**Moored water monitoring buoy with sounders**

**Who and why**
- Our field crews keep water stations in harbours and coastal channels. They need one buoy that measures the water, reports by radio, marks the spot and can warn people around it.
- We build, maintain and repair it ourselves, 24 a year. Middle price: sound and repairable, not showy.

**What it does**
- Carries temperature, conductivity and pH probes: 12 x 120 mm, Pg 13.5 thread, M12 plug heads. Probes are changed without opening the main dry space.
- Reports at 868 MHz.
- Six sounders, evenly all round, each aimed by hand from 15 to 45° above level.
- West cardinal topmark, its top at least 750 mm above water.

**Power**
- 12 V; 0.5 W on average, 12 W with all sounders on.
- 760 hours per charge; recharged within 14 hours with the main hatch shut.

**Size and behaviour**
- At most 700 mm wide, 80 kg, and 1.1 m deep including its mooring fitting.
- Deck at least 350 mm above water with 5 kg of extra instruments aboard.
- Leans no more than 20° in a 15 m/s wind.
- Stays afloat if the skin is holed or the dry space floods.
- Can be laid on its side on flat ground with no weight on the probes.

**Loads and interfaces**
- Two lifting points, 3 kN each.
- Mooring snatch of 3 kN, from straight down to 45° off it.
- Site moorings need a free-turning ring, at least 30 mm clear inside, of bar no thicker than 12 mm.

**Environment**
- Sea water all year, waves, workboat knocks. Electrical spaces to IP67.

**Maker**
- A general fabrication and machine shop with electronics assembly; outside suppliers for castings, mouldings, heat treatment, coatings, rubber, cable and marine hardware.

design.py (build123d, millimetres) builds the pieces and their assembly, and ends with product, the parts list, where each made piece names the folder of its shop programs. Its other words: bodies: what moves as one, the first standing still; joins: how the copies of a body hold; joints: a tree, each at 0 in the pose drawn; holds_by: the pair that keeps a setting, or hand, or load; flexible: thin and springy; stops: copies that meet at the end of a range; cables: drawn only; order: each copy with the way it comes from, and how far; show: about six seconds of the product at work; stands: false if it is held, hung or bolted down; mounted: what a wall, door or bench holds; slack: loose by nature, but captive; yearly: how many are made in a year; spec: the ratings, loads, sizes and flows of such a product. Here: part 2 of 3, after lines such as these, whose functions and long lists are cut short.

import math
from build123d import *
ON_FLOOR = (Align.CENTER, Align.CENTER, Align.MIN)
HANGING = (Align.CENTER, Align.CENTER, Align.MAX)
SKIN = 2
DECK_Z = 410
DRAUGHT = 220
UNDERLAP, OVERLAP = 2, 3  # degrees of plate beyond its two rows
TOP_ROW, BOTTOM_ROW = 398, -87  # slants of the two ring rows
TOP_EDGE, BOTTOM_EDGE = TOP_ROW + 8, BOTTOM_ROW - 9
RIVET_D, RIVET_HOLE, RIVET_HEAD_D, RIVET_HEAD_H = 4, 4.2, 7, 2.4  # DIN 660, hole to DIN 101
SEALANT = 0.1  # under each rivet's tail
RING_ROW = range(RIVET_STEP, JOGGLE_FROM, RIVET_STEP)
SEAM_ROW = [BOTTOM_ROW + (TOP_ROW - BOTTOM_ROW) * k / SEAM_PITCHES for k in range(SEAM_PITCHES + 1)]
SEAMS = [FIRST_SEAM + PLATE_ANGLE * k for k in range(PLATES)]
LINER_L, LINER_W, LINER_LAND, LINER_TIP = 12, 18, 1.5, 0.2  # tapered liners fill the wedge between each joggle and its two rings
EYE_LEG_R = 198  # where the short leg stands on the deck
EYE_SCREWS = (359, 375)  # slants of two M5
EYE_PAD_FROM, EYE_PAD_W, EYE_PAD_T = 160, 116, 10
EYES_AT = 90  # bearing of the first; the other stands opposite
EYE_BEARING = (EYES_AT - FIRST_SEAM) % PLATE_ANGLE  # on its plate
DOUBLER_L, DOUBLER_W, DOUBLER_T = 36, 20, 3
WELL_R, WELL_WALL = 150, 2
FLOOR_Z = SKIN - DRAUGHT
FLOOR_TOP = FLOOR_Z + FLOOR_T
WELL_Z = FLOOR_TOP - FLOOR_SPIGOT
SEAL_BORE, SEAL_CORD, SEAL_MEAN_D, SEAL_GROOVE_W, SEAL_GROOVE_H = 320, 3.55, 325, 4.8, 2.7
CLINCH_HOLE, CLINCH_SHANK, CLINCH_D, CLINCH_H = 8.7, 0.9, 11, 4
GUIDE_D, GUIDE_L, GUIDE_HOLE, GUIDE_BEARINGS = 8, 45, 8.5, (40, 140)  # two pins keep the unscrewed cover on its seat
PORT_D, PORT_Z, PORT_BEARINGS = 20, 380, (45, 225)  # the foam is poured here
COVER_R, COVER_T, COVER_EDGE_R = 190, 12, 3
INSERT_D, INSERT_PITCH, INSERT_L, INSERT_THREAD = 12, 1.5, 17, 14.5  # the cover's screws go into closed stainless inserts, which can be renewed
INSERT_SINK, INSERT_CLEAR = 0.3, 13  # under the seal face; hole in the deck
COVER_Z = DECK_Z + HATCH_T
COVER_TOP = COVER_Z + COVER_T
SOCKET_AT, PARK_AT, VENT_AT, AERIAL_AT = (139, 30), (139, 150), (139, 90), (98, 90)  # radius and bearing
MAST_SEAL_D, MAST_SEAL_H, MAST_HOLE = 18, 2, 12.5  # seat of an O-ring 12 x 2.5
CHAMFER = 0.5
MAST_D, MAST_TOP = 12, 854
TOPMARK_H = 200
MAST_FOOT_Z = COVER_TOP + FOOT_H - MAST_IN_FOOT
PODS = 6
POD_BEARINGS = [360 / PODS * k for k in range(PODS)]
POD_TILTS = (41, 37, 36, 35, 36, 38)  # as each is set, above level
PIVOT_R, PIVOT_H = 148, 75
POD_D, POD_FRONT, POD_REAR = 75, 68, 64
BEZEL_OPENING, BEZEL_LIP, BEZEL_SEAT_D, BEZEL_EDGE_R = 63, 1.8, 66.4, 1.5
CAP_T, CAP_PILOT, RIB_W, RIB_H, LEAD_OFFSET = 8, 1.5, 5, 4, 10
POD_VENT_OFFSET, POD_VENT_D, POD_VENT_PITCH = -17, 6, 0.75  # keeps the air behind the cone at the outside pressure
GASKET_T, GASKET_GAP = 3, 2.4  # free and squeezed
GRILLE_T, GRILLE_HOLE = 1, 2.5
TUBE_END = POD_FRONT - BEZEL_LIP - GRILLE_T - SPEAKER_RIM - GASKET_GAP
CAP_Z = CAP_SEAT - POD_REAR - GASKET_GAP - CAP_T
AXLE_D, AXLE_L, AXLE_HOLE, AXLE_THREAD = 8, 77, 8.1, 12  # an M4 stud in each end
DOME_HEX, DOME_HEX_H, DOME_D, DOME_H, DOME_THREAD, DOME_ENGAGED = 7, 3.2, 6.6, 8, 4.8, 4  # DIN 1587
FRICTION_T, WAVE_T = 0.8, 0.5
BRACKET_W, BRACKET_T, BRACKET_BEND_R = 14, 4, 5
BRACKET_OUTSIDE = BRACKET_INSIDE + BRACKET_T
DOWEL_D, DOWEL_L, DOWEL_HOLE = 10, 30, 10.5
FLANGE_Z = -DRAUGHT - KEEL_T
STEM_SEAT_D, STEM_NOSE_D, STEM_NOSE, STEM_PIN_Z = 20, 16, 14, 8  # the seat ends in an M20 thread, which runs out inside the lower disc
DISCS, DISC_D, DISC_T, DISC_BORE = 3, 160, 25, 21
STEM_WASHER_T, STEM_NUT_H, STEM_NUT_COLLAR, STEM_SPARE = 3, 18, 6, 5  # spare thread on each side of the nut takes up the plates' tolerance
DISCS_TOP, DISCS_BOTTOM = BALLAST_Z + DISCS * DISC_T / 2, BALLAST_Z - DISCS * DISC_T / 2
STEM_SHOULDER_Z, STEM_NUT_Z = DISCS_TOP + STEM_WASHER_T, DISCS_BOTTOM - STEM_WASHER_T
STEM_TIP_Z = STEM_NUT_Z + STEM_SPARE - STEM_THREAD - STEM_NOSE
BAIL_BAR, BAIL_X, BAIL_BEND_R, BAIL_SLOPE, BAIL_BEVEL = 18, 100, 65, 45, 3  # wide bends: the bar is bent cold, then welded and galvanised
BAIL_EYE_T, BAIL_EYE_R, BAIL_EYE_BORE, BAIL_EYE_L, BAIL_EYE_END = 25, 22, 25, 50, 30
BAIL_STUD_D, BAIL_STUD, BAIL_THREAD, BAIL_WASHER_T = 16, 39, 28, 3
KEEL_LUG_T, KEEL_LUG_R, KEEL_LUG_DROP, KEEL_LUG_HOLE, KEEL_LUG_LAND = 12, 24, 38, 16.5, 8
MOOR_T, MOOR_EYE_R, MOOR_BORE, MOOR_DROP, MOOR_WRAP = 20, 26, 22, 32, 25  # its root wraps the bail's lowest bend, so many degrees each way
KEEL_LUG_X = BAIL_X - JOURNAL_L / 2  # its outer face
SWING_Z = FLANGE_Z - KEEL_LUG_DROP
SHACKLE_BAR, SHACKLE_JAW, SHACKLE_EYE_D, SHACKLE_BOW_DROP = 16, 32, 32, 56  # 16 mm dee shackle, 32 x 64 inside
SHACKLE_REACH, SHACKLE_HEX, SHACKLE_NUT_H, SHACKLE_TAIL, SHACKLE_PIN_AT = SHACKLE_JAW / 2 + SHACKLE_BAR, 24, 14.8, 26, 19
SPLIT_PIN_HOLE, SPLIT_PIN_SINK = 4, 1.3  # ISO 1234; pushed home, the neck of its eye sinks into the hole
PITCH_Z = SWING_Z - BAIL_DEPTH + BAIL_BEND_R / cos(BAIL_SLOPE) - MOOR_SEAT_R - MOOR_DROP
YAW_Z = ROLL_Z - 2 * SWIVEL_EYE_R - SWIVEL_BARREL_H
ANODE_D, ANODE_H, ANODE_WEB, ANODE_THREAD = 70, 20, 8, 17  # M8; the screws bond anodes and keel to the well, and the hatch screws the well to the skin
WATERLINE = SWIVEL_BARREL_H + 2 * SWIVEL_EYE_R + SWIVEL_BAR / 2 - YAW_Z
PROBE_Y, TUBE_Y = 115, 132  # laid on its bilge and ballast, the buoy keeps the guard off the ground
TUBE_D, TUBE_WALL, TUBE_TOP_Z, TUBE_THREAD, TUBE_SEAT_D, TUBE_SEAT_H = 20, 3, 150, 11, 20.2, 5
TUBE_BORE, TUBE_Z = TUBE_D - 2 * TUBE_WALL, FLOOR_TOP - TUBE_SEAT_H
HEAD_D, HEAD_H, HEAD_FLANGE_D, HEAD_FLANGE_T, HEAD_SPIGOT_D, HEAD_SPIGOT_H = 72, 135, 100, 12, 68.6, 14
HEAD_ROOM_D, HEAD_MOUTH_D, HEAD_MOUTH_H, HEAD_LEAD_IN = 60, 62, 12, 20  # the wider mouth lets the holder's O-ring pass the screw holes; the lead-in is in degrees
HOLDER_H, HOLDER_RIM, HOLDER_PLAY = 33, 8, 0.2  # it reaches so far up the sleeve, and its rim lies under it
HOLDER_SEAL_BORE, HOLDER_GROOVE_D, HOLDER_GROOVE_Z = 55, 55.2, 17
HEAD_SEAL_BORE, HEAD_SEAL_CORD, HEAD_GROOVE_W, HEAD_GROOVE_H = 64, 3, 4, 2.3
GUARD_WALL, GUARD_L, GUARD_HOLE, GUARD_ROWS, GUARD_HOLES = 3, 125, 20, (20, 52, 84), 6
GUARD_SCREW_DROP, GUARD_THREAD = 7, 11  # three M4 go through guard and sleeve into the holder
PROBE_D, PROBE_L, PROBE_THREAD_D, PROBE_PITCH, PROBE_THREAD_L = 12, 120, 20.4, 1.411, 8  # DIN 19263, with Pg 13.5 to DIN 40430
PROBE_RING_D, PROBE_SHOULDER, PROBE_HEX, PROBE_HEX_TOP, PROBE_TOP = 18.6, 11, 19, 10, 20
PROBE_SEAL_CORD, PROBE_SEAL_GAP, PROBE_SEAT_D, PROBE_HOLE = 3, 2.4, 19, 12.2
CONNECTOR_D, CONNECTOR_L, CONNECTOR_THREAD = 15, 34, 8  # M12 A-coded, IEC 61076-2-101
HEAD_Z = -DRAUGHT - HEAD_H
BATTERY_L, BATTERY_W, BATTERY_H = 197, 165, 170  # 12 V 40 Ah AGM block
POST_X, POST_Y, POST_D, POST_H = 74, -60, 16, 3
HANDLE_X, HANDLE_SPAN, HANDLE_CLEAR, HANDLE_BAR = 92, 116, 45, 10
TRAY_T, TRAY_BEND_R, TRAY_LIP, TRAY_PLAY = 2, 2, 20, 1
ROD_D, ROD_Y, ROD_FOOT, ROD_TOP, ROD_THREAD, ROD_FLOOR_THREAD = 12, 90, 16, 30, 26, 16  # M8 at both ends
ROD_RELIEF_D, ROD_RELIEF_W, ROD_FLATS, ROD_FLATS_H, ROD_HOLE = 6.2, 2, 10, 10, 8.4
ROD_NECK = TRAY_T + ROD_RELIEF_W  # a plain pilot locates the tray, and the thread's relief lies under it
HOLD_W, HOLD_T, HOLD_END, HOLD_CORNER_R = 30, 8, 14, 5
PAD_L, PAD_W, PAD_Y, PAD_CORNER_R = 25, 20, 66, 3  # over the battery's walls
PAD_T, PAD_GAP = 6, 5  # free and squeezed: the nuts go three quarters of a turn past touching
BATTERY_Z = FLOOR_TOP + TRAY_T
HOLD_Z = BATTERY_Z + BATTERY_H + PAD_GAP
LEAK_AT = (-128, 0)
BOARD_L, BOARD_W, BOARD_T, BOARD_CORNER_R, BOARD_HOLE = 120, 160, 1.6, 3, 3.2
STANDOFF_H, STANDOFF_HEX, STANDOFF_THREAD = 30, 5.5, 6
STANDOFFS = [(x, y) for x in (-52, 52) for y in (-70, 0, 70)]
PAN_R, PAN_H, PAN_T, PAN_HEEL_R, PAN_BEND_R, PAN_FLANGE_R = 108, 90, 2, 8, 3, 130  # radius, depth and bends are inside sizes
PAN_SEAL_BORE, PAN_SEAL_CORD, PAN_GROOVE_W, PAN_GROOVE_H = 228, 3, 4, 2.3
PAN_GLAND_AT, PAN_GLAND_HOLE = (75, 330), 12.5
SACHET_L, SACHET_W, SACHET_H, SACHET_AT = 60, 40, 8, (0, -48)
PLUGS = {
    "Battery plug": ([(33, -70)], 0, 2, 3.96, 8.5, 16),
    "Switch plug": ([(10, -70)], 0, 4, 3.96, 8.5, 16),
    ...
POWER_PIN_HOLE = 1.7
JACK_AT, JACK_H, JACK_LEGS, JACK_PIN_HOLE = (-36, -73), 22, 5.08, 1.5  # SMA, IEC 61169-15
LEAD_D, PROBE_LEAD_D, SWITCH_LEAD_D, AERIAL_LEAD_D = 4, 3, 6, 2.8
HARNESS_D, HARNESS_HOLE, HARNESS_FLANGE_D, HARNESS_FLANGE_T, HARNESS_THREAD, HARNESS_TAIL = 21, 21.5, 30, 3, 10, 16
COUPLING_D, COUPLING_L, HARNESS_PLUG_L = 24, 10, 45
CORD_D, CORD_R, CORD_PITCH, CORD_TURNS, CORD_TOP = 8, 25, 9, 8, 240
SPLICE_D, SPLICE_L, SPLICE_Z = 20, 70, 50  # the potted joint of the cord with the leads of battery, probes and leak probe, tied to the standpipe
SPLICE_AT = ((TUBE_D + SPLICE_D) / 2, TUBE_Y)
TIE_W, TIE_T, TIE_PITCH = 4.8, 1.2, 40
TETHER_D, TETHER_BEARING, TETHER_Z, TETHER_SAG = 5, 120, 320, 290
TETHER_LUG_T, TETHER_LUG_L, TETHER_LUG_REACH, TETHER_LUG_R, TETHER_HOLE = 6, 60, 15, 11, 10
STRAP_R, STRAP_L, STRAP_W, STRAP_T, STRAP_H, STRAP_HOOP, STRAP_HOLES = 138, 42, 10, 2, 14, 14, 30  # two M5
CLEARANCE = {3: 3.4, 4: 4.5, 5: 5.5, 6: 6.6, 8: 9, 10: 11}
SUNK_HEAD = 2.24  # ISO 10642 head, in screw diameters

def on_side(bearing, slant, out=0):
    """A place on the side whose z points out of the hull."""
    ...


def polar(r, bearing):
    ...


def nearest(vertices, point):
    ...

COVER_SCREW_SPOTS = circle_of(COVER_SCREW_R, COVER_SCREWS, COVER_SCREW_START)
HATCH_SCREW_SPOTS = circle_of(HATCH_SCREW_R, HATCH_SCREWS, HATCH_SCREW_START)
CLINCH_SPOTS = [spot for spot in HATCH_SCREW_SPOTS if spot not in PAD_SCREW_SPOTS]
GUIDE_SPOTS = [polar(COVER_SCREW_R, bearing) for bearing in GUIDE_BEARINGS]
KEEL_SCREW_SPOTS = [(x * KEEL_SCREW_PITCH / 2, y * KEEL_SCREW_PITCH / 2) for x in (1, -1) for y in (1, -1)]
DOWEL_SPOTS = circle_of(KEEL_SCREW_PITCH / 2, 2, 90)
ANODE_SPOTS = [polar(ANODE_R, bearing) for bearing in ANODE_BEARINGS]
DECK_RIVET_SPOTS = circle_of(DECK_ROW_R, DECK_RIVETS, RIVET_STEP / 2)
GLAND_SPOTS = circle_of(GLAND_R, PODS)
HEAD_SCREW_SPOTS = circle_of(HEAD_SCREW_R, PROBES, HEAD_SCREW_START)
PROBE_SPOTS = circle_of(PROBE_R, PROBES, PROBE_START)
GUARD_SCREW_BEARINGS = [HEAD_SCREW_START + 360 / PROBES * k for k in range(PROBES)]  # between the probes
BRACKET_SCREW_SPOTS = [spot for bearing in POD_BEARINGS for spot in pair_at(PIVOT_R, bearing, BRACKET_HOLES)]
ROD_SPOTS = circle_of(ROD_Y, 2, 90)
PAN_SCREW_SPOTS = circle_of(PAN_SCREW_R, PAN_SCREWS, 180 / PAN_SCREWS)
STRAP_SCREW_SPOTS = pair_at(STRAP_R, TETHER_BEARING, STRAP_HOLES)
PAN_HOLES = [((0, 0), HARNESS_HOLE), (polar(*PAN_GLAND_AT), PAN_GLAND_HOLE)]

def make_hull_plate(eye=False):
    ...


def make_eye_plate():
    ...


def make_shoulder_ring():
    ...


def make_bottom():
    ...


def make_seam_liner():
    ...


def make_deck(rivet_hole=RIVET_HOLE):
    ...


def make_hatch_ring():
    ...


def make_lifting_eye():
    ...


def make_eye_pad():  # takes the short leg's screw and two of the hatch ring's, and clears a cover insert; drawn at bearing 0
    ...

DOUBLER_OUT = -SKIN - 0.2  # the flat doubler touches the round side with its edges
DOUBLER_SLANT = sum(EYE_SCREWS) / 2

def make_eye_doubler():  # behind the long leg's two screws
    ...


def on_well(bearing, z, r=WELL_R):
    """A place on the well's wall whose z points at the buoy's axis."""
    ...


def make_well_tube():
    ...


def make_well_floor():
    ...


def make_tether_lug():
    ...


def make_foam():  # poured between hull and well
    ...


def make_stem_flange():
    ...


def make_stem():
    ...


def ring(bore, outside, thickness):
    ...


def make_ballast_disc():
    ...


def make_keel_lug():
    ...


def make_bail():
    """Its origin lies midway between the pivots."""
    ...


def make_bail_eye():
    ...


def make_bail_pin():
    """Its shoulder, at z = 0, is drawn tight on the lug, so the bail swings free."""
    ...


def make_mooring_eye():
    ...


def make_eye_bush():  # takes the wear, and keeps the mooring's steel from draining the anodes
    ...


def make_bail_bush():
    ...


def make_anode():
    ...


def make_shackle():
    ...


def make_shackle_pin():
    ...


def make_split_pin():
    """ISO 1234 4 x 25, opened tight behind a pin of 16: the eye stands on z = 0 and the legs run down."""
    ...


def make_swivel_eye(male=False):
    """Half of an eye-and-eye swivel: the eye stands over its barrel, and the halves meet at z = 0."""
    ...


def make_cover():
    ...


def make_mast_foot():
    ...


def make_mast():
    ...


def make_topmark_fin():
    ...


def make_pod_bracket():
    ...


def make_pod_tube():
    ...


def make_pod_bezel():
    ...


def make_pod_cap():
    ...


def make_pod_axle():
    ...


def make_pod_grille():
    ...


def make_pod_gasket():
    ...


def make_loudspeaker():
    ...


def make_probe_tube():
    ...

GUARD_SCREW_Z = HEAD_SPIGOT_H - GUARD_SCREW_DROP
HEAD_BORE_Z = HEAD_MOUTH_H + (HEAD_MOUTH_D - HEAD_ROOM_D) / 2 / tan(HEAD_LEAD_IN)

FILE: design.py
def make_probe_head():
    with BuildPart() as head:
        Cylinder(HEAD_SPIGOT_D / 2, HEAD_SPIGOT_H, align=ON_FLOOR)
        chamfer(head.edges().group_by(Axis.Z)[0], 1)
        with Locations((0, 0, HEAD_H)):
            Cylinder(HEAD_D / 2, HEAD_H - HEAD_SPIGOT_H, align=HANGING)
            Cylinder(HEAD_FLANGE_D / 2, HEAD_FLANGE_T, align=HANGING)
        with BuildSketch(Plane.XZ):
            Polygon((0, 0), (HEAD_MOUTH_D / 2, 0), (HEAD_MOUTH_D / 2, HEAD_MOUTH_H), (HEAD_ROOM_D / 2, HEAD_BORE_Z), (HEAD_ROOM_D / 2, HEAD_H), (0, HEAD_H), align=None)
        revolve(axis=Axis.Z, mode=Mode.SUBTRACT)
        with BuildSketch(Plane.XY.offset(HEAD_H)):  # the water presses the O-ring on the groove's inner wall
            Circle(HEAD_SEAL_BORE / 2 + HEAD_GROOVE_W)
            Circle(HEAD_SEAL_BORE / 2, mode=Mode.SUBTRACT)
        extrude(amount=-HEAD_GROOVE_H, mode=Mode.SUBTRACT)
        with Locations(*HEAD_SCREW_SPOTS):
            Hole(CLEARANCE[5] / 2)
        with Locations(*[on_well(bearing, GUARD_SCREW_Z, HEAD_SPIGOT_D / 2) for bearing in GUARD_SCREW_BEARINGS]):
            Cylinder(CLEARANCE[4] / 2, HEAD_SPIGOT_H, mode=Mode.SUBTRACT)
    return head.part


HOLDER_D, HOLDER_STEP_D, HOLDER_STEP_H = HEAD_ROOM_D - HOLDER_PLAY, HEAD_MOUTH_D - HOLDER_PLAY, HEAD_MOUTH_H - CHAMFER


def make_probe_holder():
    with BuildPart() as holder:
        Cylinder(HEAD_SPIGOT_D / 2, HOLDER_RIM, align=HANGING)
        Cylinder(HOLDER_STEP_D / 2, HOLDER_STEP_H, align=ON_FLOOR)
        Cylinder(HOLDER_D / 2, HOLDER_H, align=ON_FLOOR)
        chamfer(holder.edges().group_by(Axis.Z)[-1], 1)
        with BuildSketch(Plane.XY.offset(HOLDER_GROOVE_Z)):
            Circle(HEAD_ROOM_D / 2)
            Circle(HOLDER_GROOVE_D / 2, mode=Mode.SUBTRACT)
        extrude(amount=HEAD_GROOVE_W, mode=Mode.SUBTRACT)
        with Locations(*[(x, y, HOLDER_H) for x, y in PROBE_SPOTS]):  # Pg 13.5 ports
            Hole(PROBE_THREAD_D / 2, PROBE_SHOULDER)
            CounterBoreHole(PROBE_HOLE / 2, PROBE_SEAT_D / 2, PROBE_SHOULDER + PROBE_SEAL_GAP)
        with Locations(*[on_well(bearing, GUARD_SCREW_Z, HOLDER_STEP_D / 2) for bearing in GUARD_SCREW_BEARINGS]):
            Cylinder(4 / 2, 2 * GUARD_THREAD, mode=Mode.SUBTRACT)
    return holder.part


GUARD_BORES = [(360 / GUARD_HOLES * k, z, GUARD_HOLE) for z in GUARD_ROWS for k in range(GUARD_HOLES)] + [(bearing, GUARD_L - GUARD_SCREW_DROP, CLEARANCE[4]) for bearing in GUARD_SCREW_BEARINGS]


def make_probe_guard():
    with BuildPart() as guard:
        Cylinder(POD_D / 2, GUARD_L, align=ON_FLOOR)
        Hole(POD_D / 2 - GUARD_WALL)
        for bearing, z, d in GUARD_BORES:
            with Locations(on_well(bearing, z, POD_D / 2)):
                Cylinder(d / 2, 4 * GUARD_WALL, mode=Mode.SUBTRACT)
    return guard.part


def make_probe():
    """Its collar seats at z = 0; the thrust ring under the thread squeezes the O-ring."""
    with BuildPart() as probe:
        Cylinder(PROBE_D / 2, PROBE_SHOULDER + PROBE_L, align=HANGING)
        fillet(probe.edges().group_by(Axis.Z)[0], PROBE_D / 3)
        Cylinder(PROBE_RING_D / 2, PROBE_SHOULDER, align=HANGING)
        Cylinder(PROBE_THREAD_D / 2, PROBE_THREAD_L, align=HANGING)
        Cylinder(PROBE_HEX / 2 + 2, 2, align=ON_FLOOR)
        extrude(hexagon(PROBE_HEX), PROBE_HEX_TOP)
        Cylinder(12 / 2, PROBE_TOP, align=ON_FLOOR)
    return probe.part


def make_probe_connector():
    """It sits on the probe's top at z = 0, and its nut hangs over the thread."""
    with BuildPart() as connector:
        Cone(CONNECTOR_D / 2, PROBE_LEAD_D, CONNECTOR_L - CONNECTOR_THREAD, align=ON_FLOOR)
        with BuildSketch():
            Circle(CONNECTOR_D / 2)
            Circle(12 / 2, mode=Mode.SUBTRACT)
        extrude(amount=-CONNECTOR_THREAD)
    return connector.part


# ---------------------------------------------------------------- battery and controller

TRAY_INSIDE = BATTERY_L / 2 + TRAY_PLAY + TRAY_BEND_R
TRAY_WAIST = 85  # the wings begin here
TRAY_WINGS = [(side * x, side * y) for side in (1, -1) for x, y in ((TRAY_WAIST, BATTERY_W / 2), (HOLD_W / 2, ROD_Y + HOLD_END), (-HOLD_W / 2, ROD_Y + HOLD_END), (-TRAY_WAIST, BATTERY_W / 2))]


def make_battery_tray():
    outside = TRAY_INSIDE + TRAY_T
    with BuildPart() as tray:
        with BuildSketch(Plane.XZ) as profile:
            Polygon((-outside, TRAY_LIP), (-outside, 0), (outside, 0), (outside, TRAY_LIP), (TRAY_INSIDE, TRAY_LIP), (TRAY_INSIDE, TRAY_T), (-TRAY_INSIDE, TRAY_T), (-TRAY_INSIDE, TRAY_LIP), align=None)
            heels, throats = profile.vertices().group_by(Axis.Y)[:2]
            fillet(heels, TRAY_BEND_R + TRAY_T)
            fillet([nearest(profile.vertices(), (v.X, v.Y)) for v in throats], TRAY_BEND_R)
        extrude(amount=BATTERY_W / 2, both=True)
        with BuildSketch():  # wings, which the tie rods clamp
            Polygon(*TRAY_WINGS, align=None)
        extrude(amount=TRAY_T)
        with Locations(*ROD_SPOTS):
            Hole(ROD_HOLE / 2)
    return tray.part


ROD_LEAD_IN = (ROD_D - 8) / 2


def make_tie_rod():
    """Its lower shoulder, at z = 0, is screwed down on the tray; the upper one is a lead-in for the battery."""
    with BuildPart() as rod:
        Cylinder(ROD_D / 2, BATTERY_H, align=ON_FLOOR)
        chamfer(rod.edges().group_by(Axis.Z)[-1], ROD_LEAD_IN)
        Cylinder(8 / 2, BATTERY_H + ROD_TOP, align=ON_FLOOR)
        Cylinder(8 / 2, TRAY_T, align=HANGING)
        Cylinder(ROD_RELIEF_D / 2, ROD_NECK, align=HANGING)
        with Locations((0, 0, -ROD_NECK)):
            Cylinder(8 / 2, ROD_FOOT - ROD_NECK, align=HANGING)
        chamfer(rod.edges().group_by(Axis.Z)[0] + rod.edges().group_by(Axis.Z)[-1], 1)
        with Locations(*[(0, side * ROD_FLATS, BATTERY_H) for side in (1, -1)]):
            Box(ROD_D, ROD_FLATS, ROD_FLATS_H, align=HANGING, mode=Mode.SUBTRACT)
    return rod.part


def make_battery_bar():
    with BuildPart() as bar:
        with BuildSketch():
            RectangleRounded(HOLD_W, 2 * (ROD_Y + HOLD_END), HOLD_CORNER_R)
            with Locations(*ROD_SPOTS):
                Circle(CLEARANCE[8] / 2, mode=Mode.SUBTRACT)
        extrude(amount=HOLD_T)
    return bar.part


def make_battery_pad():
    with BuildPart() as pad:
        with BuildSketch():
            RectangleRounded(PAD_W, PAD_L, PAD_CORNER_R)
        extrude(amount=PAD_T)
    return pad.part


def make_controller_pan():
    """Its floor's inner face lies at z = 0."""
    outside, under = PAN_R + PAN_T, PAN_H - PAN_T
    with BuildPart() as pan:
        with BuildSketch(Plane.XZ) as profile:
            Polygon((0, -PAN_T), (outside, -PAN_T), (outside, under), (PAN_FLANGE_R, under), (PAN_FLANGE_R, PAN_H), (PAN_R, PAN_H), (PAN_R, 0), (0, 0), align=None)
            for corner, r in (((PAN_R, 0), PAN_HEEL_R), ((outside, -PAN_T), PAN_HEEL_R + PAN_T), ((outside, under), PAN_BEND_R), ((PAN_R, PAN_H), PAN_BEND_R + PAN_T)):
                fillet(nearest(profile.vertices(), corner), r)
        revolve(axis=Axis.Z)
        with Locations(*PAN_SCREW_SPOTS):
            Hole(CLEARANCE[4] / 2)
        for spot, d in PAN_HOLES:
            with Locations(spot):
                Hole(d / 2)
    return pan.part


def make_controller_board():
    with BuildPart() as board:
        with BuildSketch():
            RectangleRounded(BOARD_L, BOARD_W, BOARD_CORNER_R)
            with Locations(*STANDOFFS):
                Circle(BOARD_HOLE / 2, mode=Mode.SUBTRACT)
            for places, _, ways, pitch, _, _ in (PLUGS["Battery plug"], PLUGS["Switch plug"]):
                with Locations(*places), GridLocations(pitch, 0, ways, 1):
                    Circle(POWER_PIN_HOLE / 2, mode=Mode.SUBTRACT)
            with Locations(JACK_AT):
                Circle(JACK_PIN_HOLE / 2, mode=Mode.SUBTRACT)
                with GridLocations(JACK_LEGS, JACK_LEGS, 2, 2):
                    Circle(POWER_PIN_HOLE / 2, mode=Mode.SUBTRACT)
        extrude(amount=BOARD_T)
    return board.part


POSTS = [(POST_X, POST_Y), (-POST_X, POST_Y)]  # plus, minus
POST_THREAD = 12


def make_battery():
    with BuildPart() as battery:
        with BuildSketch():
            RectangleRounded(BATTERY_L, BATTERY_W, 6)
        extrude(amount=BATTERY_H)
        with Locations(*[(x, y, BATTERY_H + POST_H) for x, y in POSTS]):
            Cylinder(POST_D / 2, POST_H, align=HANGING)
            Hole(6 / 2, POST_THREAD)
        for x in (-HANDLE_X, HANDLE_X):  # two carrying handles, raised
            with BuildSketch(Plane.YZ.offset(x)):
                with BuildLine():
                    top = BATTERY_H + HANDLE_CLEAR + HANDLE_BAR / 2
                    FilletPolyline((-HANDLE_SPAN / 2, BATTERY_H), (-HANDLE_SPAN / 2, top), (HANDLE_SPAN / 2, top), (HANDLE_SPAN / 2, BATTERY_H), radius=HANDLE_BAR)
                trace(line_width=HANDLE_BAR)
            extrude(amount=HANDLE_BAR / 2, both=True)
    return battery.part


LUG_TONGUE_T, LUG_REACH, LUG_WIRE_Z, LUG_CRIMP, LOCK_WASHER_T = 1, 22, 2, 8, 1.6
BATTERY_LEAD_D, FUSE_TAIL, FUSE_L, FUSE_W, FUSE_H = 3, 10, 26, 14, 28
BOOT_BORE, BOOT_WALL, BOOT_H, BOOT_TUNNEL = 15.4, 1.5, 13, 8  # it stretches 4% over the post


def make_ring_terminal():
    with BuildPart() as terminal:
        Cylinder(6, LUG_TONGUE_T, align=ON_FLOOR)
        Box(LUG_REACH / 2, 4, LUG_TONGUE_T, align=(Align.MIN, Align.CENTER, Align.MIN))
        with Locations(Plane.YZ.offset(LUG_REACH) * Pos(0, LUG_WIRE_Z)):
            Cylinder(2.5, LUG_REACH / 2 + 1, align=HANGING)
            Cylinder(BATTERY_LEAD_D / 2, LUG_CRIMP, align=HANGING, mode=Mode.SUBTRACT)
        Hole(6.4 / 2)
    return terminal.part


def make_battery_fuse():
    """An in-line holder; the plus post's ring terminal is crimped on its tail, and the barrel's mouth is at x = 0."""
    with BuildPart() as holder:
        with BuildSketch(Plane.XY.offset(-BATTERY_LEAD_D - 1)):
            with Locations((FUSE_TAIL + FUSE_L / 2, 0)):
                RectangleRounded(FUSE_L, FUSE_W, 3)
        extrude(amount=FUSE_H)
        with Locations(Plane.YZ.offset(FUSE_TAIL)):
            Cylinder(BATTERY_LEAD_D / 2, FUSE_TAIL + LUG_CRIMP, align=HANGING)
    return holder.part


def make_terminal_boot():
    """It grips the post and covers screw and terminal, whose lead leaves along x."""
    with BuildPart() as boot:
        for wall, mode in ((BOOT_WALL, Mode.ADD), (0, Mode.SUBTRACT)):
            Cylinder(BOOT_BORE / 2 + wall, BOOT_H + wall, align=ON_FLOOR, mode=mode)
            Box(LUG_REACH + 2, BOOT_TUNNEL - 2 + 2 * wall, BOOT_TUNNEL + wall, align=(Align.MIN, Align.CENTER, Align.MIN), mode=mode)
    return boot.part


def make_plug(name):
    """A JST header with its keyed plug in it."""
    ways, pitch, width, height = PLUGS[name][2:]
    with BuildPart() as plug:
        Box((ways + 1) * pitch, width, 0.7 * height, align=ON_FLOOR)
        Box(ways * pitch + 1, width - 1.6, height, align=ON_FLOOR)
        with Locations((0, 0, height)), GridLocations(pitch, 0, ways, 1):
            Box(pitch - 0.6, pitch - 0.6, 2, align=HANGING, mode=Mode.SUBTRACT)
    return plug.part


def make_aerial_jack():
    """An SMA jack with the lead's plug on it."""
    with BuildPart() as jack:
        Box(7, 7, 4, align=ON_FLOOR)
        Cylinder(6.35 / 2, 6, align=ON_FLOOR)
        extrude(hexagon(8, 6), 8)
        Cylinder(4.4 / 2, JACK_H, align=ON_FLOOR)
    return jack.part


def make_standoff():
    with BuildPart() as standoff:
        extrude(hexagon(STANDOFF_HEX), STANDOFF_H)
        Cylinder(3 / 2, STANDOFF_THREAD, align=HANGING)
        with Locations((0, 0, STANDOFF_H)):
            Hole(3 / 2, STANDOFF_THREAD)
    return standoff.part


def make_desiccant():
    with BuildPart() as sachet:
        Box(SACHET_L, SACHET_W, SACHET_H, align=ON_FLOOR)
        fillet(sachet.edges(), SACHET_H / 3)
    return sachet.part


def make_harness_socket():
    """Its flange seals on the outside of the pan, at z = 0."""
    with BuildPart() as socket:
        Cylinder(HARNESS_FLANGE_D / 2, HARNESS_FLANGE_T, align=ON_FLOOR)
        Cylinder(COUPLING_D / 2, HARNESS_FLANGE_T + COUPLING_L, align=ON_FLOOR)
        Cylinder(HARNESS_D / 2, HARNESS_THREAD, align=HANGING)
        Cylinder(HARNESS_D / 2 - 2, HARNESS_TAIL, align=HANGING)
    return socket.part


def make_harness_plug():
    """It sits on the socket at z = 0, and its coupling ring hangs over the thread."""
    with BuildPart() as plug:
        Cone(COUPLING_D / 2, CORD_D, HARNESS_PLUG_L, align=ON_FLOOR)
        Cylinder(HARNESS_FLANGE_D / 2, COUPLING_L, align=ON_FLOOR)
        with BuildSketch():
            Circle(HARNESS_FLANGE_D / 2)
            Circle(COUPLING_D / 2, mode=Mode.SUBTRACT)
        extrude(amount=2 - COUPLING_L)
    return plug.part


def make_splice():
    with BuildPart() as splice:
        Cylinder(SPLICE_D / 2, SPLICE_L, align=ON_FLOOR)
        fillet(splice.edges().filter_by(GeomType.CIRCLE), 2)
    return splice.part


def make_splice_tie():
    """Drawn tight round standpipe and splice; its origin lies between the two."""
    with BuildPart() as tie:
        with BuildSketch():
            SlotOverall(TUBE_D + SPLICE_D + 2 * TIE_T, SPLICE_D + 2 * TIE_T)
            with Locations((0, -SPLICE_D / 2)):
                Rectangle(6, 5, align=(Align.CENTER, Align.MAX))
            SlotOverall(TUBE_D + SPLICE_D, SPLICE_D, mode=Mode.SUBTRACT)
        extrude(amount=TIE_W / 2, both=True)
    return tie.part


def make_eye_strap():
    foot, hoop = STRAP_T / 2, STRAP_HOOP / 2
    with BuildPart() as strap:
        with BuildSketch(Plane.YZ):
            with BuildLine():
                FilletPolyline((-STRAP_L / 2, foot), (-hoop, foot), (-hoop, STRAP_H), (hoop, STRAP_H), (hoop, foot), (STRAP_L / 2, foot), radius=1.5 * STRAP_T)
            trace(line_width=STRAP_T)
        extrude(amount=STRAP_W / 2, both=True)
        with GridLocations(0, STRAP_HOLES, 1, 2):
            Hole(CLEARANCE[5] / 2)
    return strap.part


def make_leak_probe():
    with BuildPart() as probe:
        Box(12, 30, 6, align=ON_FLOOR)
        with GridLocations(0, 12, 1, 2):  # water runs in under its electrodes
            Box(12, 4, 1, align=ON_FLOOR, mode=Mode.SUBTRACT)
    return probe.part


# ---------------------------------------------------------------- fittings, bought

def hexagon(across_flats, z=0):
    with BuildSketch(Plane.XY.offset(z)) as sketch:
        RegularPolygon(across_flats / 2, 6, major_radius=False)
    return sketch.sketch


GLAND_THREAD, GLAND_H = 8, 21


def make_gland(d, across_flats, bore):
    with BuildPart() as gland:
        Cylinder(across_flats / 2 - 0.3, GLAND_H, align=ON_FLOOR)
        fillet(gland.edges().group_by(Axis.Z)[-1], 3)
        extrude(hexagon(across_flats, 1), 4)
        extrude(hexagon(across_flats, 6), 8)
        Cylinder(d / 2, GLAND_THREAD, align=HANGING)
        Hole(bore / 2)
    return gland.part


def make_vent(d, across_flats, high):
    """Its bore ends at the membrane, under the cap."""
    with BuildPart() as vent:
        extrude(hexagon(across_flats), 0.6 * high)
        Cylinder(across_flats / 2 - 0.5, high, align=ON_FLOOR)
        Cylinder(d / 2, GLAND_THREAD, align=HANGING)
        with Locations((0, 0, high - 2)):
            Cylinder(0.2 * d, GLAND_THREAD + high, align=HANGING, mode=Mode.SUBTRACT)
    return vent.part


AERIAL_H, AERIAL_THREAD = 42, 14


def make_aerial():
    with BuildPart() as aerial:
        Cone(6, 4.5, AERIAL_H, align=ON_FLOOR)
        fillet(aerial.edges().group_by(Axis.Z)[-1], 3)
        extrude(hexagon(17), 5)
        Cylinder(12 / 2, AERIAL_THREAD, align=HANGING)
    return aerial.part


SOCKET_FLANGE, SOCKET_TAIL, SOCKET_REACH = 4, 15, 8.5  # M12 A-coded, IEC 61076-2-101


def make_switch_socket():
    with BuildPart() as socket:
        extrude(hexagon(19), SOCKET_FLANGE)
        Cylinder(16 / 2, SOCKET_TAIL, align=HANGING)
        with BuildSketch(Plane.XY.offset(SOCKET_FLANGE)):
            Circle(12 / 2)
            Circle(8.4 / 2, mode=Mode.SUBTRACT)
        extrude(amount=-SOCKET_REACH - 0.5, mode=Mode.SUBTRACT)
    return socket.part


def make_bridging_plug():
    with BuildPart() as plug:
        Cylinder(8, 22, align=ON_FLOOR)
        fillet(plug.edges().group_by(Axis.Z)[-1], 3)
        with BuildSketch():
            Circle(12 / 2)
            Circle(8.7 / 2, mode=Mode.SUBTRACT)
        extrude(amount=-SOCKET_REACH)
    return plug.part


CAP_REACH = 6.5


def make_socket_cap():
    with BuildPart() as cap:
        Cylinder(8, 10, align=ON_FLOOR)
        fillet(cap.edges().group_by(Axis.Z)[-1], 2)
        with BuildSketch():
            Circle(12 / 2)
            Circle(8.7 / 2, mode=Mode.SUBTRACT)
        extrude(amount=-CAP_REACH)
    return cap.part


def make_port_plug():
    with BuildPart() as plug:
        Cylinder(PORT_D / 2 + 2.5, 2, align=ON_FLOOR)
        Cylinder(PORT_D / 2, 2 * WELL_WALL, align=HANGING)
        with Locations((0, 0, -WELL_WALL - 0.3)):  # the lip that springs out behind the wall
            Cone(PORT_D / 2 - 0.5, PORT_D / 2 + 0.8, WELL_WALL, align=HANGING)
    return plug.part


def make_lead_bush():
    with BuildPart() as bush:
        Cylinder(TUBE_BORE / 2 - 0.1, SKIN - 0.2, align=ON_FLOOR)
        Cylinder(TUBE_BORE / 2 - 0.3, 3 * SKIN, align=ON_FLOOR)
        Cylinder(TUBE_BORE / 2 + 1.5, 1, align=HANGING)
        Hole(TUBE_BORE / 2 - 1)
    return bush.part


def make_clinch_nut():
    with BuildPart() as nut:
        Cylinder(CLINCH_D / 2, CLINCH_H, align=ON_FLOOR)
        Cylinder(CLINCH_HOLE / 2, CLINCH_SHANK, align=HANGING)
        Hole(6 / 2)
    return nut.part


def make_cover_insert():
    with BuildPart() as insert:
        Cylinder(INSERT_D / 2, INSERT_L, align=HANGING)
        chamfer(insert.edges().group_by(Axis.Z)[0], 1)
        Hole(8 / 2, INSERT_THREAD)
    return insert.part


def make_rivet(grip):
    with BuildPart() as rivet:
        with BuildSketch(Plane.XZ):
            with BuildLine():
                TangentArc((0, RIVET_HEAD_H), (RIVET_HEAD_D / 2, 0), tangent=(1, 0))
                Polyline((RIVET_HEAD_D / 2, 0), (RIVET_D / 2, 0), (RIVET_D / 2, -grip), (RIVET_HEAD_D / 2, -grip))
                TangentArc((0, -grip - RIVET_HEAD_H), (RIVET_HEAD_D / 2, -grip), tangent=(1, 0))
                Line((0, -grip - RIVET_HEAD_H), (0, RIVET_HEAD_H))
            make_face()
        revolve(axis=Axis.Z)
    return rivet.part


def make_cap_screw(d, length):  # ISO 4762
    head, key = {4: (7, 3), 5: (8.5, 4), 6: (10, 5), 8: (13, 6)}[d]
    with BuildPart() as screw:
        Cylinder(head / 2, d, align=ON_FLOOR)
        Cylinder(d / 2, length, align=HANGING)
        extrude(hexagon(key, d), -0.55 * d, mode=Mode.SUBTRACT)
    return screw.part


def make_button_screw(d, length):  # ISO 7380
    head, high, key = 1.9 * d, 0.55 * d, {3: 2, 4: 2.5, 5: 3}[d]
    with BuildPart() as screw:
        with BuildSketch(Plane.XZ):
            with BuildLine():
                Polyline((0.4 * d, high), (0, high), (0, -length), (d / 2, -length), (d / 2, 0), (head / 2, 0), (head / 2, 0.15 * high))
                RadiusArc((head / 2, 0.15 * high), (0.4 * d, high), -d)
            make_face()
        revolve(axis=Axis.Z)
        extrude(hexagon(key, high), -0.6 * high, mode=Mode.SUBTRACT)
    return screw.part


def make_sunk_screw(d, length):  # ISO 10642
    head, key = SUNK_HEAD * d, {6: 4, 8: 5}[d]
    with BuildPart() as screw:
        Cone(d / 2, head / 2, (head - d) / 2, align=HANGING)
        Cylinder(d / 2, length, align=HANGING)
        extrude(hexagon(key), -0.4 * d, mode=Mode.SUBTRACT)
    return screw.part


def make_hex_screw(d, across_flats, high, length):  # ISO 4017
    with BuildPart() as screw:
        extrude(hexagon(across_flats), high)
        Cylinder(d / 2, length, align=HANGING)
    return screw.part


def make_nut(d, across_flats, high, collar=0):  # ISO 4032, or with a collar ISO 7040
    with BuildPart() as nut:
        extrude(hexagon(across_flats), high)
        Cylinder(0.47 * across_flats, high + collar, align=ON_FLOOR)
        Hole(d / 2)
    return nut.part


def make_flange_nut():  # DIN 6926 M8
    with BuildPart() as nut:
        add(make_nut(8, 13, 8, 2.5))
        Cylinder(17.9 / 2, 1.2, align=ON_FLOOR)
        Hole(8 / 2)
    return nut.part


def make_dome_nut():
    with BuildPart() as nut:
        Cylinder(DOME_D / 2, DOME_H - DOME_D / 2, align=ON_FLOOR)
        with Locations((0, 0, DOME_H - DOME_D / 2)):
            Sphere(DOME_D / 2)
        extrude(hexagon(DOME_HEX), DOME_HEX_H)
        Cylinder(4 / 2, DOME_THREAD, align=ON_FLOOR, mode=Mode.SUBTRACT)
    return nut.part


def make_set_screw(d, length):  # ISO 4026
    with BuildPart() as screw:
        Cylinder(d / 2, length, align=HANGING)
        extrude(hexagon(d / 2), -0.6 * d, mode=Mode.SUBTRACT)
    return screw.part


def make_o_ring(bore, cord):
    with BuildPart() as seal:
        Torus((bore + cord) / 2, cord / 2)
    return seal.part


def make_pin(d, length):
    with BuildPart() as pin:
        Cylinder(d / 2, length, align=ON_FLOOR)
        chamfer(pin.edges().filter_by(GeomType.CIRCLE), d / 10)
    return pin.part


# ---------------------------------------------------------------- places

AFLOAT = Pos(0, 0, WATERLINE)
FLIP = Rot(180, 0, 0)
ON_COVER = AFLOAT * Pos(0, 0, COVER_TOP)
HALVES = [AFLOAT * Rot(0, 0, bearing) for bearing in (0, 180)]
EYES = [AFLOAT * Rot(0, 0, EYES_AT + turn) for turn in (0, 180)]
EYE_SEAMS = [seam for seam in SEAMS if (seam + EYE_BEARING) % 180 == EYES_AT]
PLAIN_SEAMS = [seam for seam in SEAMS if seam not in EYE_SEAMS]
SIDE_RIVETS = [on_side(seam, slant, SKIN) for seam in SEAMS for slant in SEAM_ROW[1:-1]] + [on_side(seam + step, slant) for slant in (BOTTOM_ROW, TOP_ROW) for seam in SEAMS for step in RING_ROW]
LAP_RIVETS = [on_side(seam, slant, SKIN) for slant in (BOTTOM_ROW, TOP_ROW) for seam in SEAMS]

LINER_ROWS = (BOTTOM_EDGE + LINER_W / 2, TOP_EDGE - LINER_W / 2)
LINERS = [on_side(seam - UNDERLAP, slant, -SKIN) for slant in LINER_ROWS for seam in SEAMS]  # each butts on a plate's edge
ON_SWING = [half * Pos(0, 0, SWING_Z) * Rot(0, 90, 0) * Rot(0, 0, 90) for half in HALVES]  # z runs out along the bail's axis, and y up
ON_PIN = AFLOAT * Pos(0, 0, PITCH_Z) * Rot(90, 0, 0)
BRACKETS = [ON_COVER * Rot(0, 0, bearing) * Pos(PIVOT_R, 0, 0) for bearing in POD_BEARINGS]
PIVOTS = [bracket * Pos(0, 0, PIVOT_H) * Rot(0, 90 - tilt, 0) for bracket, tilt in zip(BRACKETS, POD_TILTS)]
AXLE_ENDS = [pivot * Rot(-90 * side, 0, 0) for pivot in PIVOTS for side in (1, -1)]
FINS = [AFLOAT * Rot(0, 0, 90 * k) * Pos(0, 0, z) * Rot(turn, 0, 0) for z, turn in ((MAST_TOP - TOPMARK_H, 90), (MAST_TOP, -90)) for k in range(4)]
UNDER_HEAD = AFLOAT * Pos(0, PROBE_Y, HEAD_Z)
PROBE_SEATS = [UNDER_HEAD * Pos(x, y, HOLDER_H) for x, y in PROBE_SPOTS]
UNDER_COVER = AFLOAT * Pos(0, 0, COVER_Z)
ON_BOARD = UNDER_COVER * FLIP * Pos(0, 0, STANDOFF_H + BOARD_T)
IN_PAN = UNDER_COVER * Pos(0, 0, -PAN_H)
HARNESS, PAN_GLAND = [IN_PAN * Pos(*spot, -PAN_T) * FLIP for spot, _ in PAN_HOLES]
HARNESS_PLUG = HARNESS * Pos(0, 0, HARNESS_FLANGE_T + COUPLING_L)
SPLICE = AFLOAT * Pos(*SPLICE_AT, SPLICE_Z)
STRAP = UNDER_COVER * Rot(0, 0, TETHER_BEARING) * Pos(STRAP_R, 0, 0) * FLIP
TETHER_LUG = AFLOAT * Rot(0, 0, TETHER_BEARING) * Pos(math.sqrt(WELL_R ** 2 - (TETHER_LUG_T / 2) ** 2) - TETHER_LUG_REACH, 0, TETHER_Z) * Rot(90, 0, 0) * Rot(0, 0, -90)  # its y points at the wall
POST_TOP = BATTERY_Z + BATTERY_H + POST_H
TERMINALS = [AFLOAT * Pos(x, y, POST_TOP) * Rot(0, 0, 90) for x, y in POSTS]
SQUEEZE = (GASKET_T - GASKET_GAP) / 2
WELL_FACE_R = WELL_R - 0.2  # a flat face meets the round wall with its rim


def level(z, spots=((0, 0),)):
    return [AFLOAT * Pos(x, y, z) for x, y in spots]


def plugged(name, k=0):
    places, turn = PLUGS[name][:2]
    return ON_BOARD * Pos(places[k]) * Rot(0, 0, turn)


if __name__ == "__main__":
    hull_plate, eye_plate, liner, lifting_eye, doubler = make_hull_plate(), make_eye_plate(), make_seam_liner(), make_lifting_eye(), make_eye_doubler()
    rivet, lap_rivet = make_rivet(2 * SKIN + SEALANT), make_rivet(3 * SKIN + SEALANT)
    fin, bracket, pod_tube, bezel, cap, axle = make_topmark_fin(), make_pod_bracket(), make_pod_tube(), make_pod_bezel(), make_pod_cap(), make_pod_axle()
    grille, gasket, speaker, gland = make_pod_grille(), make_pod_gasket(), make_loudspeaker(), make_gland(12, 15, 4.2)
    disc, bush, probe, port_plug, terminal = make_ballast_disc(), make_eye_bush(), make_probe(), make_port_plug(), make_ring_terminal()
    keel_lug, bail_eye, bail_bush, bail_pin, nut_m16 = make_keel_lug(), make_bail_eye(), make_bail_bush(), make_bail_pin(), make_nut(BAIL_STUD_D, 24, 14.8, 4.8)
    anode, split_pin, connector, boot, pod_vent = make_anode(), make_split_pin(), make_probe_connector(), make_terminal_boot(), make_vent(POD_VENT_D, 10, RIB_H)
    dowel, guide_pin, clinch_nut, probe_seal = make_pin(DOWEL_D, DOWEL_L), make_pin(GUIDE_D, GUIDE_L), make_clinch_nut(), make_o_ring(PROBE_D, PROBE_SEAL_CORD)
    m5x12, m5x25, m6x12, m6x25, m8x25 = make_cap_screw(5, 12), make_cap_screw(5, 25), make_cap_screw(6, 12), make_cap_screw(6, 25), make_cap_screw(8, 25)
    m3x6, m4x16, m5x10, m4x8, m5x8 = make_button_screw(3, 6), make_button_screw(4, 16), make_button_screw(5, 10), make_cap_screw(4, 8), make_cap_screw(5, 8)
    hatch_screw, cover_screw, insert, m10x30 = make_sunk_screw(6, 25), make_sunk_screw(8, 25), make_cover_insert(), make_hex_screw(10, 16, 6.4, 30)
    washer_m5, washer_m10, washer_m16, washer_m20 = ring(5.3, 10, 1), ring(10.5, 20, 2), ring(17, 30, BAIL_WASHER_T), ring(21, 37, STEM_WASHER_T)
    friction_washer, wave_washer, pivot_stud, dome_nut = ring(4.3, 9, FRICTION_T), ring(4.3, 9, WAVE_T), make_set_screw(4, 20), make_dome_nut()
    tie_rod, flange_nut, battery_pad, lock_washer = make_tie_rod(), make_flange_nut(), make_battery_pad(), ring(6.1, 11.8, LOCK_WASHER_T)
    eye_pad, pod_plug, standoff, splice_tie = make_eye_pad(), make_plug("Pod plug"), make_standoff(), make_splice_tie()
    assembly = Compound(children=[
        *[AFLOAT * Rot(0, 0, seam) * hull_plate for seam in PLAIN_SEAMS],  # Hull plate
        *[AFLOAT * Rot(0, 0, seam) * eye_plate for seam in EYE_SEAMS],  # Eye plate
        AFLOAT * make_shoulder_ring(),  # Shoulder ring-1
        AFLOAT * make_bottom(),  # Bottom-1
        AFLOAT * Pos(0, 0, DECK_Z - SKIN) * make_deck(),  # Deck-1
        *[AFLOAT * place * rivet for place in SIDE_RIVETS],  # Side rivet
        *[AFLOAT * place * lap_rivet for place in LAP_RIVETS],  # Lap rivet
        *[place * rivet for place in level(DECK_Z, DECK_RIVET_SPOTS)],  # Deck rivet
        *[AFLOAT * place * liner for place in LINERS],  # Seam liner
        AFLOAT * Pos(0, 0, DECK_Z) * make_hatch_ring(),  # Hatch ring-1
        *[place * hatch_screw for place in level(COVER_Z, HATCH_SCREW_SPOTS)],  # Hatch screw
        *[place * FLIP * clinch_nut for place in level(DECK_Z - SKIN, CLINCH_SPOTS)],  # Hatch nut
        *[place * guide_pin for place in level(DECK_Z, GUIDE_SPOTS)],  # Guide pin
        *[place * insert for place in level(COVER_Z - INSERT_SINK, COVER_SCREW_SPOTS)],  # Cover insert
        *[half * lifting_eye for half in EYES],  # Lifting eye
        *[half * on_side(0, DOUBLER_SLANT, DOUBLER_OUT - DOUBLER_T) * doubler for half in EYES],  # Eye doubler
        *[half * on_side(0, slant, DOUBLER_OUT - DOUBLER_T) * FLIP * m5x12 for half in EYES for slant in EYE_SCREWS],  # Eye side screw
        *[half * Pos(0, 0, DECK_Z - SKIN - EYE_PAD_T) * eye_pad for half in EYES],  # Eye pad
        *[half * Pos(EYE_LEG_R, 0, DECK_Z - SKIN - EYE_PAD_T) * FLIP * m6x25 for half in EYES],  # Eye foot screw
        AFLOAT * Pos(0, 0, WELL_Z) * make_well_tube(),  # Well tube-1
        AFLOAT * Pos(0, 0, FLOOR_Z) * make_well_floor(),  # Well floor-1
        TETHER_LUG * Pos(0, 0, -TETHER_LUG_T / 2) * make_tether_lug(),  # Tether lug-1
        AFLOAT * make_foam(),  # Foam-1
        *[AFLOAT * on_well(bearing, PORT_Z, WELL_FACE_R) * port_plug for bearing in PORT_BEARINGS],  # Port plug

        AFLOAT * Pos(0, 0, FLANGE_Z) * make_stem_flange(),  # Stem flange-1
        *[place * dowel for place in level(FLANGE_Z, DOWEL_SPOTS)],  # Keel dowel
        *[place * FLIP * washer_m10 for place in level(FLANGE_Z, KEEL_SCREW_SPOTS)],  # Keel washer
        *[place * FLIP * m10x30 for place in level(FLANGE_Z - 2, KEEL_SCREW_SPOTS)],  # Keel screw
        *[place * FLIP * anode for place in level(-DRAUGHT, ANODE_SPOTS)],  # Anode
        *[place * FLIP * m8x25 for place in level(-DRAUGHT - ANODE_WEB, ANODE_SPOTS)],  # Anode screw
        AFLOAT * Pos(0, 0, STEM_TIP_Z) * make_stem(),  # Stem-1
        AFLOAT * Pos(0, 0, DISCS_TOP) * washer_m20,  # Upper stem washer-1
        *[AFLOAT * Pos(0, 0, DISCS_TOP - DISC_T * (k + 1)) * disc for k in range(DISCS)],  # Ballast disc
        AFLOAT * Pos(0, 0, STEM_NUT_Z) * washer_m20,  # Lower stem washer-1
        AFLOAT * Pos(0, 0, STEM_NUT_Z) * FLIP * make_nut(STEM_SEAT_D, 30, STEM_NUT_H, STEM_NUT_COLLAR),  # Ballast nut-1
        AFLOAT * Pos(0, SPLIT_PIN_SINK - STEM_NOSE_D / 2, STEM_TIP_Z + STEM_PIN_Z) * Rot(90, 0, 0) * split_pin,  # Lock pin-1
        *[swing * Pos(0, 0, KEEL_LUG_X - KEEL_LUG_T / 2) * keel_lug for swing in ON_SWING],  # Keel lug
        *[swing * Pos(0, 0, KEEL_LUG_X) * bail_pin for swing in ON_SWING],  # Bail pin
        *[swing * Pos(0, 0, KEEL_LUG_X - KEEL_LUG_T) * FLIP * washer_m16 for swing in ON_SWING],  # Bail washer
        *[swing * Pos(0, 0, KEEL_LUG_X - KEEL_LUG_T - BAIL_WASHER_T) * FLIP * nut_m16 for swing in ON_SWING],  # Bail nut
        *[swing * Pos(0, 0, BAIL_X) * FLIP * bail_eye for swing in ON_SWING],  # Bail eye
        *[swing * Pos(0, 0, BAIL_X) * side * Pos(0, 0, -BAIL_EYE_T / 2) * bail_bush for swing in ON_SWING for side in (Pos(), FLIP)],  # Bail bush
        AFLOAT * Pos(0, 0, SWING_Z) * make_bail(),  # Bail-1
        ON_PIN * make_mooring_eye(),  # Mooring eye-1
        *[ON_PIN * side * Pos(0, 0, -MOOR_T / 2) * bush for side in (Pos(), FLIP)],  # Eye bush
        AFLOAT * Pos(0, 0, PITCH_Z) * make_shackle(),  # Shackle-1
        ON_PIN * make_shackle_pin(),  # Shackle pin-1
        ON_PIN * Pos(0, 0, -SHACKLE_REACH) * FLIP * make_nut(SHACKLE_BAR, SHACKLE_HEX, SHACKLE_NUT_H),  # Shackle nut-1
        ON_PIN * Pos(0, SPLIT_PIN_SINK - SHACKLE_BAR / 2, -SHACKLE_REACH - SHACKLE_PIN_AT) * Rot(90, 0, 0) * split_pin,  # Shackle split pin-1
        AFLOAT * Pos(0, 0, YAW_Z) * make_swivel_eye(),  # Upper swivel eye-1
        AFLOAT * Pos(0, 0, YAW_Z) * FLIP * make_swivel_eye(male=True),  # Lower swivel eye-1

        AFLOAT * Pos(0, TUBE_Y, TUBE_Z) * make_probe_tube(),  # Probe tube-1
        AFLOAT * Pos(0, TUBE_Y, TUBE_TOP_Z) * make_gland(16, 19, 8),  # Probe gland-1
        AFLOAT * Pos(0, TUBE_Y, -DRAUGHT) * make_lead_bush(),  # Lead bush-1
        UNDER_HEAD * make_probe_head(),  # Probe head-1
        UNDER_HEAD * Pos(0, 0, HEAD_H - HEAD_GROOVE_H / 2) * make_o_ring(HEAD_SEAL_BORE, HEAD_SEAL_CORD),  # Head seal-1
        *[UNDER_HEAD * Pos(*spot, HEAD_H - HEAD_FLANGE_T) * FLIP * washer_m5 for spot in HEAD_SCREW_SPOTS],  # Head washer
        *[UNDER_HEAD * Pos(*spot, HEAD_H - HEAD_FLANGE_T - 1) * FLIP * m5x25 for spot in HEAD_SCREW_SPOTS],  # Head screw
        UNDER_HEAD * make_probe_holder(),  # Probe holder-1
        UNDER_HEAD * Pos(0, 0, HOLDER_GROOVE_Z + HEAD_GROOVE_W / 2) * make_o_ring(HOLDER_SEAL_BORE, HEAD_SEAL_CORD),  # Holder seal-1
        PROBE_SEATS[0] * probe,  # Temperature probe-1
        PROBE_SEATS[1] * probe,  # Conductivity probe-1
        PROBE_SEATS[2] * probe,  # pH probe-1
        *[seat * Pos(0, 0, -PROBE_SHOULDER - PROBE_SEAL_GAP / 2) * probe_seal for seat in PROBE_SEATS],  # Probe seal
        *[seat * Pos(0, 0, PROBE_TOP) * connector for seat in PROBE_SEATS],  # Probe connector
        UNDER_HEAD * Pos(0, 0, HEAD_SPIGOT_H - GUARD_L) * make_probe_guard(),  # Probe guard-1
        *[UNDER_HEAD * on_well(bearing, GUARD_SCREW_Z, POD_D / 2) * FLIP * m4x16 for bearing in GUARD_SCREW_BEARINGS],  # Guard screw

        AFLOAT * Pos(0, 0, FLOOR_TOP) * make_battery_tray(),  # Battery tray-1
        AFLOAT * Pos(0, 0, BATTERY_Z) * make_battery(),  # Battery-1
        *[place * terminal for place in TERMINALS],  # Ring terminal
        TERMINALS[0] * Pos(LUG_REACH, 0, LUG_WIRE_Z) * make_battery_fuse(),  # Battery fuse-1
        *[place * Pos(0, 0, -POST_H) * boot for place in TERMINALS],  # Terminal boot
        *[place * lock_washer for place in level(POST_TOP + LUG_TONGUE_T, POSTS)],  # Terminal washer
        *[place * m6x12 for place in level(POST_TOP + LUG_TONGUE_T + LOCK_WASHER_T, POSTS)],  # Terminal screw
        *[place * tie_rod for place in level(BATTERY_Z, ROD_SPOTS)],  # Tie rod
        *[half * Pos(0, PAD_Y, BATTERY_Z + BATTERY_H - (PAD_T - PAD_GAP) / 2) * battery_pad for half in HALVES],  # Battery pad
        AFLOAT * Pos(0, 0, HOLD_Z) * make_battery_bar(),  # Battery bar-1
        *[place * flange_nut for place in level(HOLD_Z + HOLD_T, ROD_SPOTS)],  # Battery nut
        SPLICE * make_splice(),  # Splice-1
        *[SPLICE * Pos(-SPLICE_D / 2, 0, (SPLICE_L + side * TIE_PITCH) / 2) * splice_tie for side in (-1, 1)],  # Splice tie
        AFLOAT * Pos(*LEAK_AT, FLOOR_TOP) * make_leak_probe(),  # Leak probe-1

        *[UNDER_COVER * FLIP * Pos(spot) * standoff for spot in STANDOFFS],  # Standoff
        ON_BOARD * Pos(0, 0, -BOARD_T) * make_controller_board(),  # Controller board-1
        *[ON_BOARD * Pos(spot) * m3x6 for spot in STANDOFFS],  # Board screw
        plugged("Battery plug") * make_plug("Battery plug"),  # Battery plug-1
        plugged("Switch plug") * make_plug("Switch plug"),  # Switch plug-1
        *[plugged("Pod plug", k) * pod_plug for k in range(PODS)],  # Pod plug
        plugged("Probe plug") * make_plug("Probe plug"),  # Probe plug-1
        plugged("Leak plug") * make_plug("Leak plug"),  # Leak plug-1
        ON_BOARD * Pos(JACK_AT) * make_aerial_jack(),  # Aerial jack-1
        IN_PAN * make_controller_pan(),  # Controller pan-1
        UNDER_COVER * Pos(0, 0, PAN_GROOVE_H / 2) * make_o_ring(PAN_SEAL_BORE, PAN_SEAL_CORD),  # Pan seal-1
        *[UNDER_COVER * Pos(*spot, -PAN_T) * FLIP * m4x8 for spot in PAN_SCREW_SPOTS],  # Pan screw
        IN_PAN * Pos(SACHET_AT) * make_desiccant(),  # Desiccant-1
        PAN_GLAND * make_gland(12, 15, SWITCH_LEAD_D + 0.2),  # Pan gland-1
        IN_PAN * Pos(polar(*PAN_GLAND_AT)) * make_nut(12, 17, 5),  # Gland nut-1
        HARNESS * make_harness_socket(),  # Harness socket-1
        IN_PAN * make_nut(HARNESS_D, 25, 4),  # Harness nut-1
        HARNESS_PLUG * make_harness_plug(),  # Harness plug-1
        STRAP * make_eye_strap(),  # Eye strap-1
        *[UNDER_COVER * Pos(*spot, -STRAP_T) * FLIP * m5x8 for spot in STRAP_SCREW_SPOTS],  # Strap screw

        AFLOAT * Pos(0, 0, COVER_Z - SEAL_GROOVE_H / 2) * make_o_ring(SEAL_BORE, SEAL_CORD),  # Cover seal-1
        ON_COVER * make_cover(),  # Cover-1
        *[ON_COVER * Pos(spot) * cover_screw for spot in COVER_SCREW_SPOTS],  # Cover screw
        *[ON_COVER * Pos(spot) * gland for spot in GLAND_SPOTS],  # Cover gland
        ON_COVER * Pos(polar(*VENT_AT)) * make_vent(12, 17, 7),  # Relief vent-1
        ON_COVER * Pos(polar(*AERIAL_AT)) * make_aerial(),  # Aerial-1
        ON_COVER * Pos(polar(*SOCKET_AT)) * make_switch_socket(),  # Switch socket-1
        ON_COVER * Pos(*polar(*SOCKET_AT), SOCKET_FLANGE) * make_bridging_plug(),  # Bridging plug-1
        ON_COVER * Pos(polar(*PARK_AT)) * make_socket_cap(),  # Socket cap-1
        ON_COVER * Pos(0, 0, -MAST_SEAL_H / 2) * make_o_ring(12, 2.5),  # Mast seal-1
        ON_COVER * make_mast_foot(),  # Mast foot-1
        ON_COVER * Pos(0, 0, -COVER_T) * FLIP * ring(13, 24, 2.5),  # Foot washer-1
        ON_COVER * Pos(0, 0, -COVER_T - 2.5) * FLIP * make_nut(12, 18, 10.8, 3.6),  # Foot nut-1
        AFLOAT * Pos(0, 0, MAST_FOOT_Z) * make_mast(),  # Mast-1
        *[place * fin for place in FINS],  # Topmark fin

        *[place * bracket for place in BRACKETS],  # Pod bracket
        *[ON_COVER * Pos(*spot, BRACKET_T) * m5x10 for spot in BRACKET_SCREW_SPOTS],  # Bracket screw
        *[pivot * pod_tube for pivot in PIVOTS],  # Pod tube
        *[pivot * Rot(90, 0, 0) * axle for pivot in PIVOTS],  # Pod axle
        *[pivot * Pos(0, 0, TUBE_END - SQUEEZE) * gasket for pivot in PIVOTS],  # Front gasket
        *[pivot * Pos(0, 0, TUBE_END + GASKET_GAP) * speaker for pivot in PIVOTS],  # Loudspeaker
        *[pivot * Pos(0, 0, POD_FRONT - BEZEL_LIP - GRILLE_T) * grille for pivot in PIVOTS],  # Pod grille
        *[pivot * bezel for pivot in PIVOTS],  # Pod bezel
        *[pivot * Pos(0, 0, CAP_Z + CAP_T - SQUEEZE) * gasket for pivot in PIVOTS],  # Rear gasket
        *[pivot * Pos(0, 0, CAP_Z) * cap for pivot in PIVOTS],  # Pod cap
        *[pivot * Pos(LEAD_OFFSET, 0, CAP_Z + CAP_T) * gland for pivot in PIVOTS],  # Pod gland
        *[pivot * Pos(POD_VENT_OFFSET, 0, CAP_Z) * FLIP * pod_vent for pivot in PIVOTS],  # Pod vent
        *[end * Pos(0, 0, AXLE_L / 2) * friction_washer for end in AXLE_ENDS],  # Friction washer
        *[end * Pos(0, 0, BRACKET_OUTSIDE) * wave_washer for end in AXLE_ENDS],  # Wave washer
        *[end * Pos(0, 0, BRACKET_OUTSIDE + WAVE_T + DOME_ENGAGED) * pivot_stud for end in AXLE_ENDS],  # Pivot stud
        *[end * Pos(0, 0, BRACKET_OUTSIDE + WAVE_T) * dome_nut for end in AXLE_ENDS],  # Pivot nut
    ])


# ---------------------------------------------------------------- leads

def copies(name, count, first=1):
    return [f"{name}-{k}" for k in range(first, first + count)]


def spot(place, x=0, y=0, z=0):
    return [round(v, 2) for v in (place * Pos(x, y, z)).position]


def way(place, x, y, z):
    return [round(v, 4) for v in ((place * Pos(x, y, z)).position - place.position).normalized()]


def via(body, place, at, heading):
    return [body, spot(place, *at), way(place, *heading)]


UP, DOWN = [0, 0, 1], [0, 0, -1]


def run(place, *points):
    """A lead's way in the hull, as places with their headings."""
    return [via("hull", place, at, heading) for at, heading in points]


def into_plug(name, k=0, x=0):
    height = PLUGS[name][-1]
    return [via("hull", plugged(name, k), (x, 0, height + rise), DOWN) for rise in (8, 0)]
